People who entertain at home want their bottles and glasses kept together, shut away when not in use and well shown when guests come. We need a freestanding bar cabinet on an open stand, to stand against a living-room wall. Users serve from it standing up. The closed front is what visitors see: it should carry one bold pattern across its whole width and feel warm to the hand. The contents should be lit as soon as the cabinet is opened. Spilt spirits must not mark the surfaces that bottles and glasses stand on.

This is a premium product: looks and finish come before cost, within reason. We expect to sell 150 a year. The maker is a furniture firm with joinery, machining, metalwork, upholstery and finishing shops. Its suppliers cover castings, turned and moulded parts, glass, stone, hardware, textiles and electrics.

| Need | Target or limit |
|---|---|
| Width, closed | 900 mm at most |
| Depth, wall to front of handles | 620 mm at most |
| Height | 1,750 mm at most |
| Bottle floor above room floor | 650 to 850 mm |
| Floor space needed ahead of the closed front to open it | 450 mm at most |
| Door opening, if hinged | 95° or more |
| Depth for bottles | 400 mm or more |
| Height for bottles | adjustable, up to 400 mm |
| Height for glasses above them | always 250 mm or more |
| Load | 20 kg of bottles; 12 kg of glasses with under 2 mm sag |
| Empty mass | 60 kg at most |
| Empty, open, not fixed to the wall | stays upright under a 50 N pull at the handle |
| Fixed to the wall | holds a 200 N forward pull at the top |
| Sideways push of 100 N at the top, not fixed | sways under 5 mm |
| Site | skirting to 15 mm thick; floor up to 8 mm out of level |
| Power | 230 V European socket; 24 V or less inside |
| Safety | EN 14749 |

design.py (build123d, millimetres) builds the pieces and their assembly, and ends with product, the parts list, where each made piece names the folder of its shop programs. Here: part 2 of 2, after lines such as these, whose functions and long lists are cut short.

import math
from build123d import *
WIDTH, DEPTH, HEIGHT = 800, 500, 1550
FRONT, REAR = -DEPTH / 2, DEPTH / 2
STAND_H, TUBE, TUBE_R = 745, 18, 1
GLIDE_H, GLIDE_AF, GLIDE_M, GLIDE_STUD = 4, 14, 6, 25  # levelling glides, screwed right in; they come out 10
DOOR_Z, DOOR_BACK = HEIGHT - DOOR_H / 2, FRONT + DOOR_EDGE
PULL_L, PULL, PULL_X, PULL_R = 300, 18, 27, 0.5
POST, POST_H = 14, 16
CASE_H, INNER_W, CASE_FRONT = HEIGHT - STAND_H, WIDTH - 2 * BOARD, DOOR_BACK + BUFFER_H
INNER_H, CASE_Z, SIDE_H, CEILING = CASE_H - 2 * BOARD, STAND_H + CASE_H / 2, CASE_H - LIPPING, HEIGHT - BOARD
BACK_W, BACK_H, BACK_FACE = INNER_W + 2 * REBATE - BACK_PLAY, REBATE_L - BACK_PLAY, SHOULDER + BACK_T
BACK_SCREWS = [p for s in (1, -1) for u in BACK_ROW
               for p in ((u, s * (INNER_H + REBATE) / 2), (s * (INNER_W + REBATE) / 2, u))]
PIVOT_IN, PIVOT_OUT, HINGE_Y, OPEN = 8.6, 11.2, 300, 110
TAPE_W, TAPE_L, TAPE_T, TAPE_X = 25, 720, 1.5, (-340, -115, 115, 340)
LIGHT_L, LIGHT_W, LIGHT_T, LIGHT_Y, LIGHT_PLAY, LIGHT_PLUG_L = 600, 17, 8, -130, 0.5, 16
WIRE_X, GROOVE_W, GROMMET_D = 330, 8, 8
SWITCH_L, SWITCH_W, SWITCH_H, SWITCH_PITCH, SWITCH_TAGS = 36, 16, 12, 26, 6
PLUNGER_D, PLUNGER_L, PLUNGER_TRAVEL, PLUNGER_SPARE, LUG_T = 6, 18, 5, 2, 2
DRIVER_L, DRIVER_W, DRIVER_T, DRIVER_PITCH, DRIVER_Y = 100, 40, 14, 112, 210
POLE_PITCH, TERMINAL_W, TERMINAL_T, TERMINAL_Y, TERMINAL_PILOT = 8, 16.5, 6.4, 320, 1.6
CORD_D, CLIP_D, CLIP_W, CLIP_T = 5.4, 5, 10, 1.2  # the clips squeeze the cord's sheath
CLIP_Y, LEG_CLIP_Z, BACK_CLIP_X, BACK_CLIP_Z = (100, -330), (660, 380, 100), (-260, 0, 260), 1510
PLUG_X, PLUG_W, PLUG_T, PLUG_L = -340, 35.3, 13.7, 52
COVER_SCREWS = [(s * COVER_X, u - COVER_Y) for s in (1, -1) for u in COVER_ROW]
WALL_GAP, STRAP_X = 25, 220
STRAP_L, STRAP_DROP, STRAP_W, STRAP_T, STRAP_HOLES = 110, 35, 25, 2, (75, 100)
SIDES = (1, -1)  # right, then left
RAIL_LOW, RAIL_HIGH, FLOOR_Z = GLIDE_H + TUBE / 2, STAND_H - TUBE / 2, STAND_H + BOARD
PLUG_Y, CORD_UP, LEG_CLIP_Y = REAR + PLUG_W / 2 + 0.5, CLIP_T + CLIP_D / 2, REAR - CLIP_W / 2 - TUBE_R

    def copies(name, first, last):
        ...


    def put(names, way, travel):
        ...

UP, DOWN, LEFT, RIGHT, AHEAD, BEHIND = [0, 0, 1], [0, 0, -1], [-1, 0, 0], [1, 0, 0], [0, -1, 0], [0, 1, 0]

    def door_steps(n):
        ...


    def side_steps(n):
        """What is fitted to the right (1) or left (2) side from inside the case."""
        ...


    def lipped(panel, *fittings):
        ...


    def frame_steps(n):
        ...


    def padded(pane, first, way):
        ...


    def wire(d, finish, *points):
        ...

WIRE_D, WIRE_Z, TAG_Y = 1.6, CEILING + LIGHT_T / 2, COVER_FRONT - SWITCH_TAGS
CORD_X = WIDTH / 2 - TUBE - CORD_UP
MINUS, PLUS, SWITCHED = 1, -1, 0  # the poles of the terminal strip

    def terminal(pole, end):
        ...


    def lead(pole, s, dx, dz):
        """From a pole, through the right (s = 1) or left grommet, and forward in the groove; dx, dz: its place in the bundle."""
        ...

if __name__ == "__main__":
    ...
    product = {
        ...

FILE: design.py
        "joints": [  # each hinge is a four-bar linkage that lifts the door clear of the side, taken as one pivot
            *[{"name": name, "type": "hinge", "on": "case", "moves": name, "axis": [0, 0, s], "range": [0, OPEN],
               "at": [s * (INNER_W / 2 + PIVOT_OUT), DOOR_BACK - PIVOT_IN, DOOR_Z], "holds_by": [f"Hinge cup-{i}", f"Hinge arm-{i}"]}
              for name, s, i in (("right door", 1, 1), ("left door", -1, 3))],
            *[{"name": name, "type": "slide", "on": "case", "moves": name, "axis": AHEAD, "range": [-PLUNGER_SPARE, PLUNGER_TRAVEL],
               "at": [s * WIRE_X, CASE_FRONT, CEILING - SWITCH_H / 2]} for name, s in (("right plunger", 1), ("left plunger", -1))],
        ],
        "stops": [{"joint": "right door", "at": 0, "between": ["Buffer-2", "Cross lipping-1"]},
                  {"joint": "left door", "at": 0, "between": ["Buffer-3", "Cross lipping-1"]},
                  {"joint": "right door", "at": OPEN, "between": ["Hinge cup-1", "Hinge arm-1"]},
                  {"joint": "left door", "at": OPEN, "between": ["Hinge cup-3", "Hinge arm-3"]}],
        "followers": [{"joint": name, "between": [f"Switch plunger-{n}", f"Door-{n}"], "toward": 1}
                      for n, name in ((1, "right plunger"), (2, "left plunger"))],
        "cables": [
            # driver to plus and minus; both switches from plus to the switched pole, in parallel; light bar from there to minus
            *[wire(WIRE_D, colour, ((WIRE_X + pole * POLE_PITCH, BACK_FACE + DRIVER_T / 2, CASE_Z + DRIVER_Y + DRIVER_L / 2), UP), terminal(pole, -1))
              for pole, colour in ((PLUS, "red pvc"), (MINUS, "black pvc"))],
            *[wire(WIRE_D, "red pvc", *lead(pole, s, dx, 1), ((s * WIRE_X + dx, TAG_Y + 12, WIRE_Z + 1), AHEAD), ((s * WIRE_X + dx, TAG_Y, CEILING), DOWN))
              for s in SIDES for pole, dx in ((PLUS, -1), (SWITCHED, 1))],
            *[wire(WIRE_D, colour, *lead(pole, 1, dx, -1), ((LIGHT_L / 2 + LIGHT_PLUG_L, LIGHT_Y - dx, WIRE_Z - 1), LEFT))
              for pole, dx, colour in ((SWITCHED, -1, "red pvc"), (MINUS, 1, "black pvc"))],
            # the two-core mains lead runs down the leg's inner face; its last metre is left out
            wire(CORD_D, "white pvc", ((WIRE_X, BACK_FACE + DRIVER_T - 4, CASE_Z + DRIVER_Y - DRIVER_L / 2), DOWN),
                 *[((WIRE_X, BACK_FACE + CORD_UP, CASE_Z + y), DOWN) for y in CLIP_Y],
                 *[((CORD_X, REAR + CORD_UP, z), DOWN) for z in (FLOOR_Z, STAND_H - TUBE)],
                 *[((CORD_X, LEG_CLIP_Y, z), DOWN) for z in LEG_CLIP_Z],
                 ((CORD_X, REAR + CORD_UP, GLIDE_H + TUBE), DOWN), ((CORD_X - 25, REAR + CORD_UP, CORD_D / 2), LEFT),
                 ((PLUG_X + 2 * PLUG_L, REAR + CORD_D, CORD_D / 2), LEFT), ((PLUG_X + PLUG_L, PLUG_Y, PLUG_T / 2), LEFT)),
        ],
        "order": [
            *frame_steps(1), put(copies("Side rail", 1, 4), BEHIND, 40),
            {"group": "rear frame", "steps": frame_steps(2)}, put("@rear frame", BEHIND, 40),
            put(copies("Tab", 1, 4), DOWN, 30), put("Sill-1", DOWN, 30),
            put(copies("Rivet nut", 1, 4), DOWN, 20), put(copies("Glide", 1, 4), DOWN, 30),
            lipped("Left side-1", ("Top lipping-2", UP), ("Upright lipping-2", AHEAD)),
            lipped("Right side-1", ("Top lipping-1", UP), ("Upright lipping-1", AHEAD)),
            lipped("Top-1", ("Cross lipping-1", AHEAD)), lipped("Bottom-1", ("Cross lipping-2", AHEAD), (copies("Insert", 1, 4), DOWN)),
            padded("Mirror-1", 1, DOWN), padded("Glass floor-1", 3, BEHIND), padded("Glass shelf-1", 5, BEHIND),
            {"group": "mirrored back", "steps": [  # flat on the bench
                {"put": ["Back-1"]},
                put(["Driver-1", "Terminal strip-1", *copies("Grommet", 1, 2), *copies("Cord clamp", 1, 2), *copies("Cord clip", 4, 6)], BEHIND, 40),
                put([*copies("Lug screw", 1, 4), *copies("Terminal screw", 1, 2)], BEHIND, 40),
                put(copies("Mirror tape", 1, len(TAPE_X)), AHEAD, 20), put("@padded Mirror-1", AHEAD, 20)]},
            {"group": "case", "steps": [
                {"put": ["@lipped Left side-1"]}, put(copies("Dowel", 11, 20), RIGHT, 40),
                put("@lipped Top-1", RIGHT, 40), put("@lipped Bottom-1", RIGHT, 40),
                put(copies("Dowel", 1, 10), RIGHT, 40), put("@lipped Right side-1", RIGHT, 40),
                put("@mirrored back", BEHIND, 40), put(copies("Back screw", 1, len(BACK_SCREWS)), BEHIND, 60),
                *[put([f"Door switch-{n}", f"Switch plunger-{n}"], AHEAD, 60) for n in (1, 2)], put(copies("Switch screw", 1, 4), DOWN, 30),
                put("LED light bar-1", DOWN, 30), put(copies("Groove cover", 1, 2), DOWN, 30),
                put(copies("Cover screw", 1, len(COVER_SCREWS)), DOWN, 30)]},
            put("@case", UP, 40), put(copies("Case washer", 1, 4), DOWN, 30), put(copies("Case bolt", 1, 4), DOWN, 40),
            put("Mains plug-1", BEHIND, 40), put(copies("Cord clip", 1, 3), LEFT, 40),
            put(copies("Floor pad", 1, 6), UP, 20), put("@padded Glass floor-1", AHEAD, DEPTH),
            *side_steps(1), *side_steps(2),
            put(copies("Shelf pad", 1, 4), AHEAD, 20), put("@padded Glass shelf-1", AHEAD, DEPTH), put(copies("Shelf screw", 1, 4), UP, 20),
            *door_steps(1), *door_steps(2),
            put(copies("Wall strap", 1, 2), BEHIND, STRAP_L), put(copies("Strap screw", 1, 4), UP, 30),
        ],
        "show": [{"move": {"left door": 6}, "seconds": 0.3}, {"light": True, "seconds": 0.1}, {"move": {"left door": OPEN}, "seconds": 1.2},
                 {"move": {"right door": OPEN}, "seconds": 1.3}, {"light": True, "seconds": 0.8},
                 {"move": {"right door": 6, "left door": 0}, "seconds": 1.8}, {"light": False, "seconds": 0.1},
                 {"move": {"right door": 0}, "seconds": 0.4}],
        "carries": [{"on": ["Glass shelf-1"], "newtons": 150}, {"on": ["Glass floor-1"], "newtons": 250}],
        "spec": {"size": [WIDTH, PULL + POST_H + DEPTH + WALL_GAP, HEIGHT], "grams": 54000, "volts": 230, "watts": 6},
    }
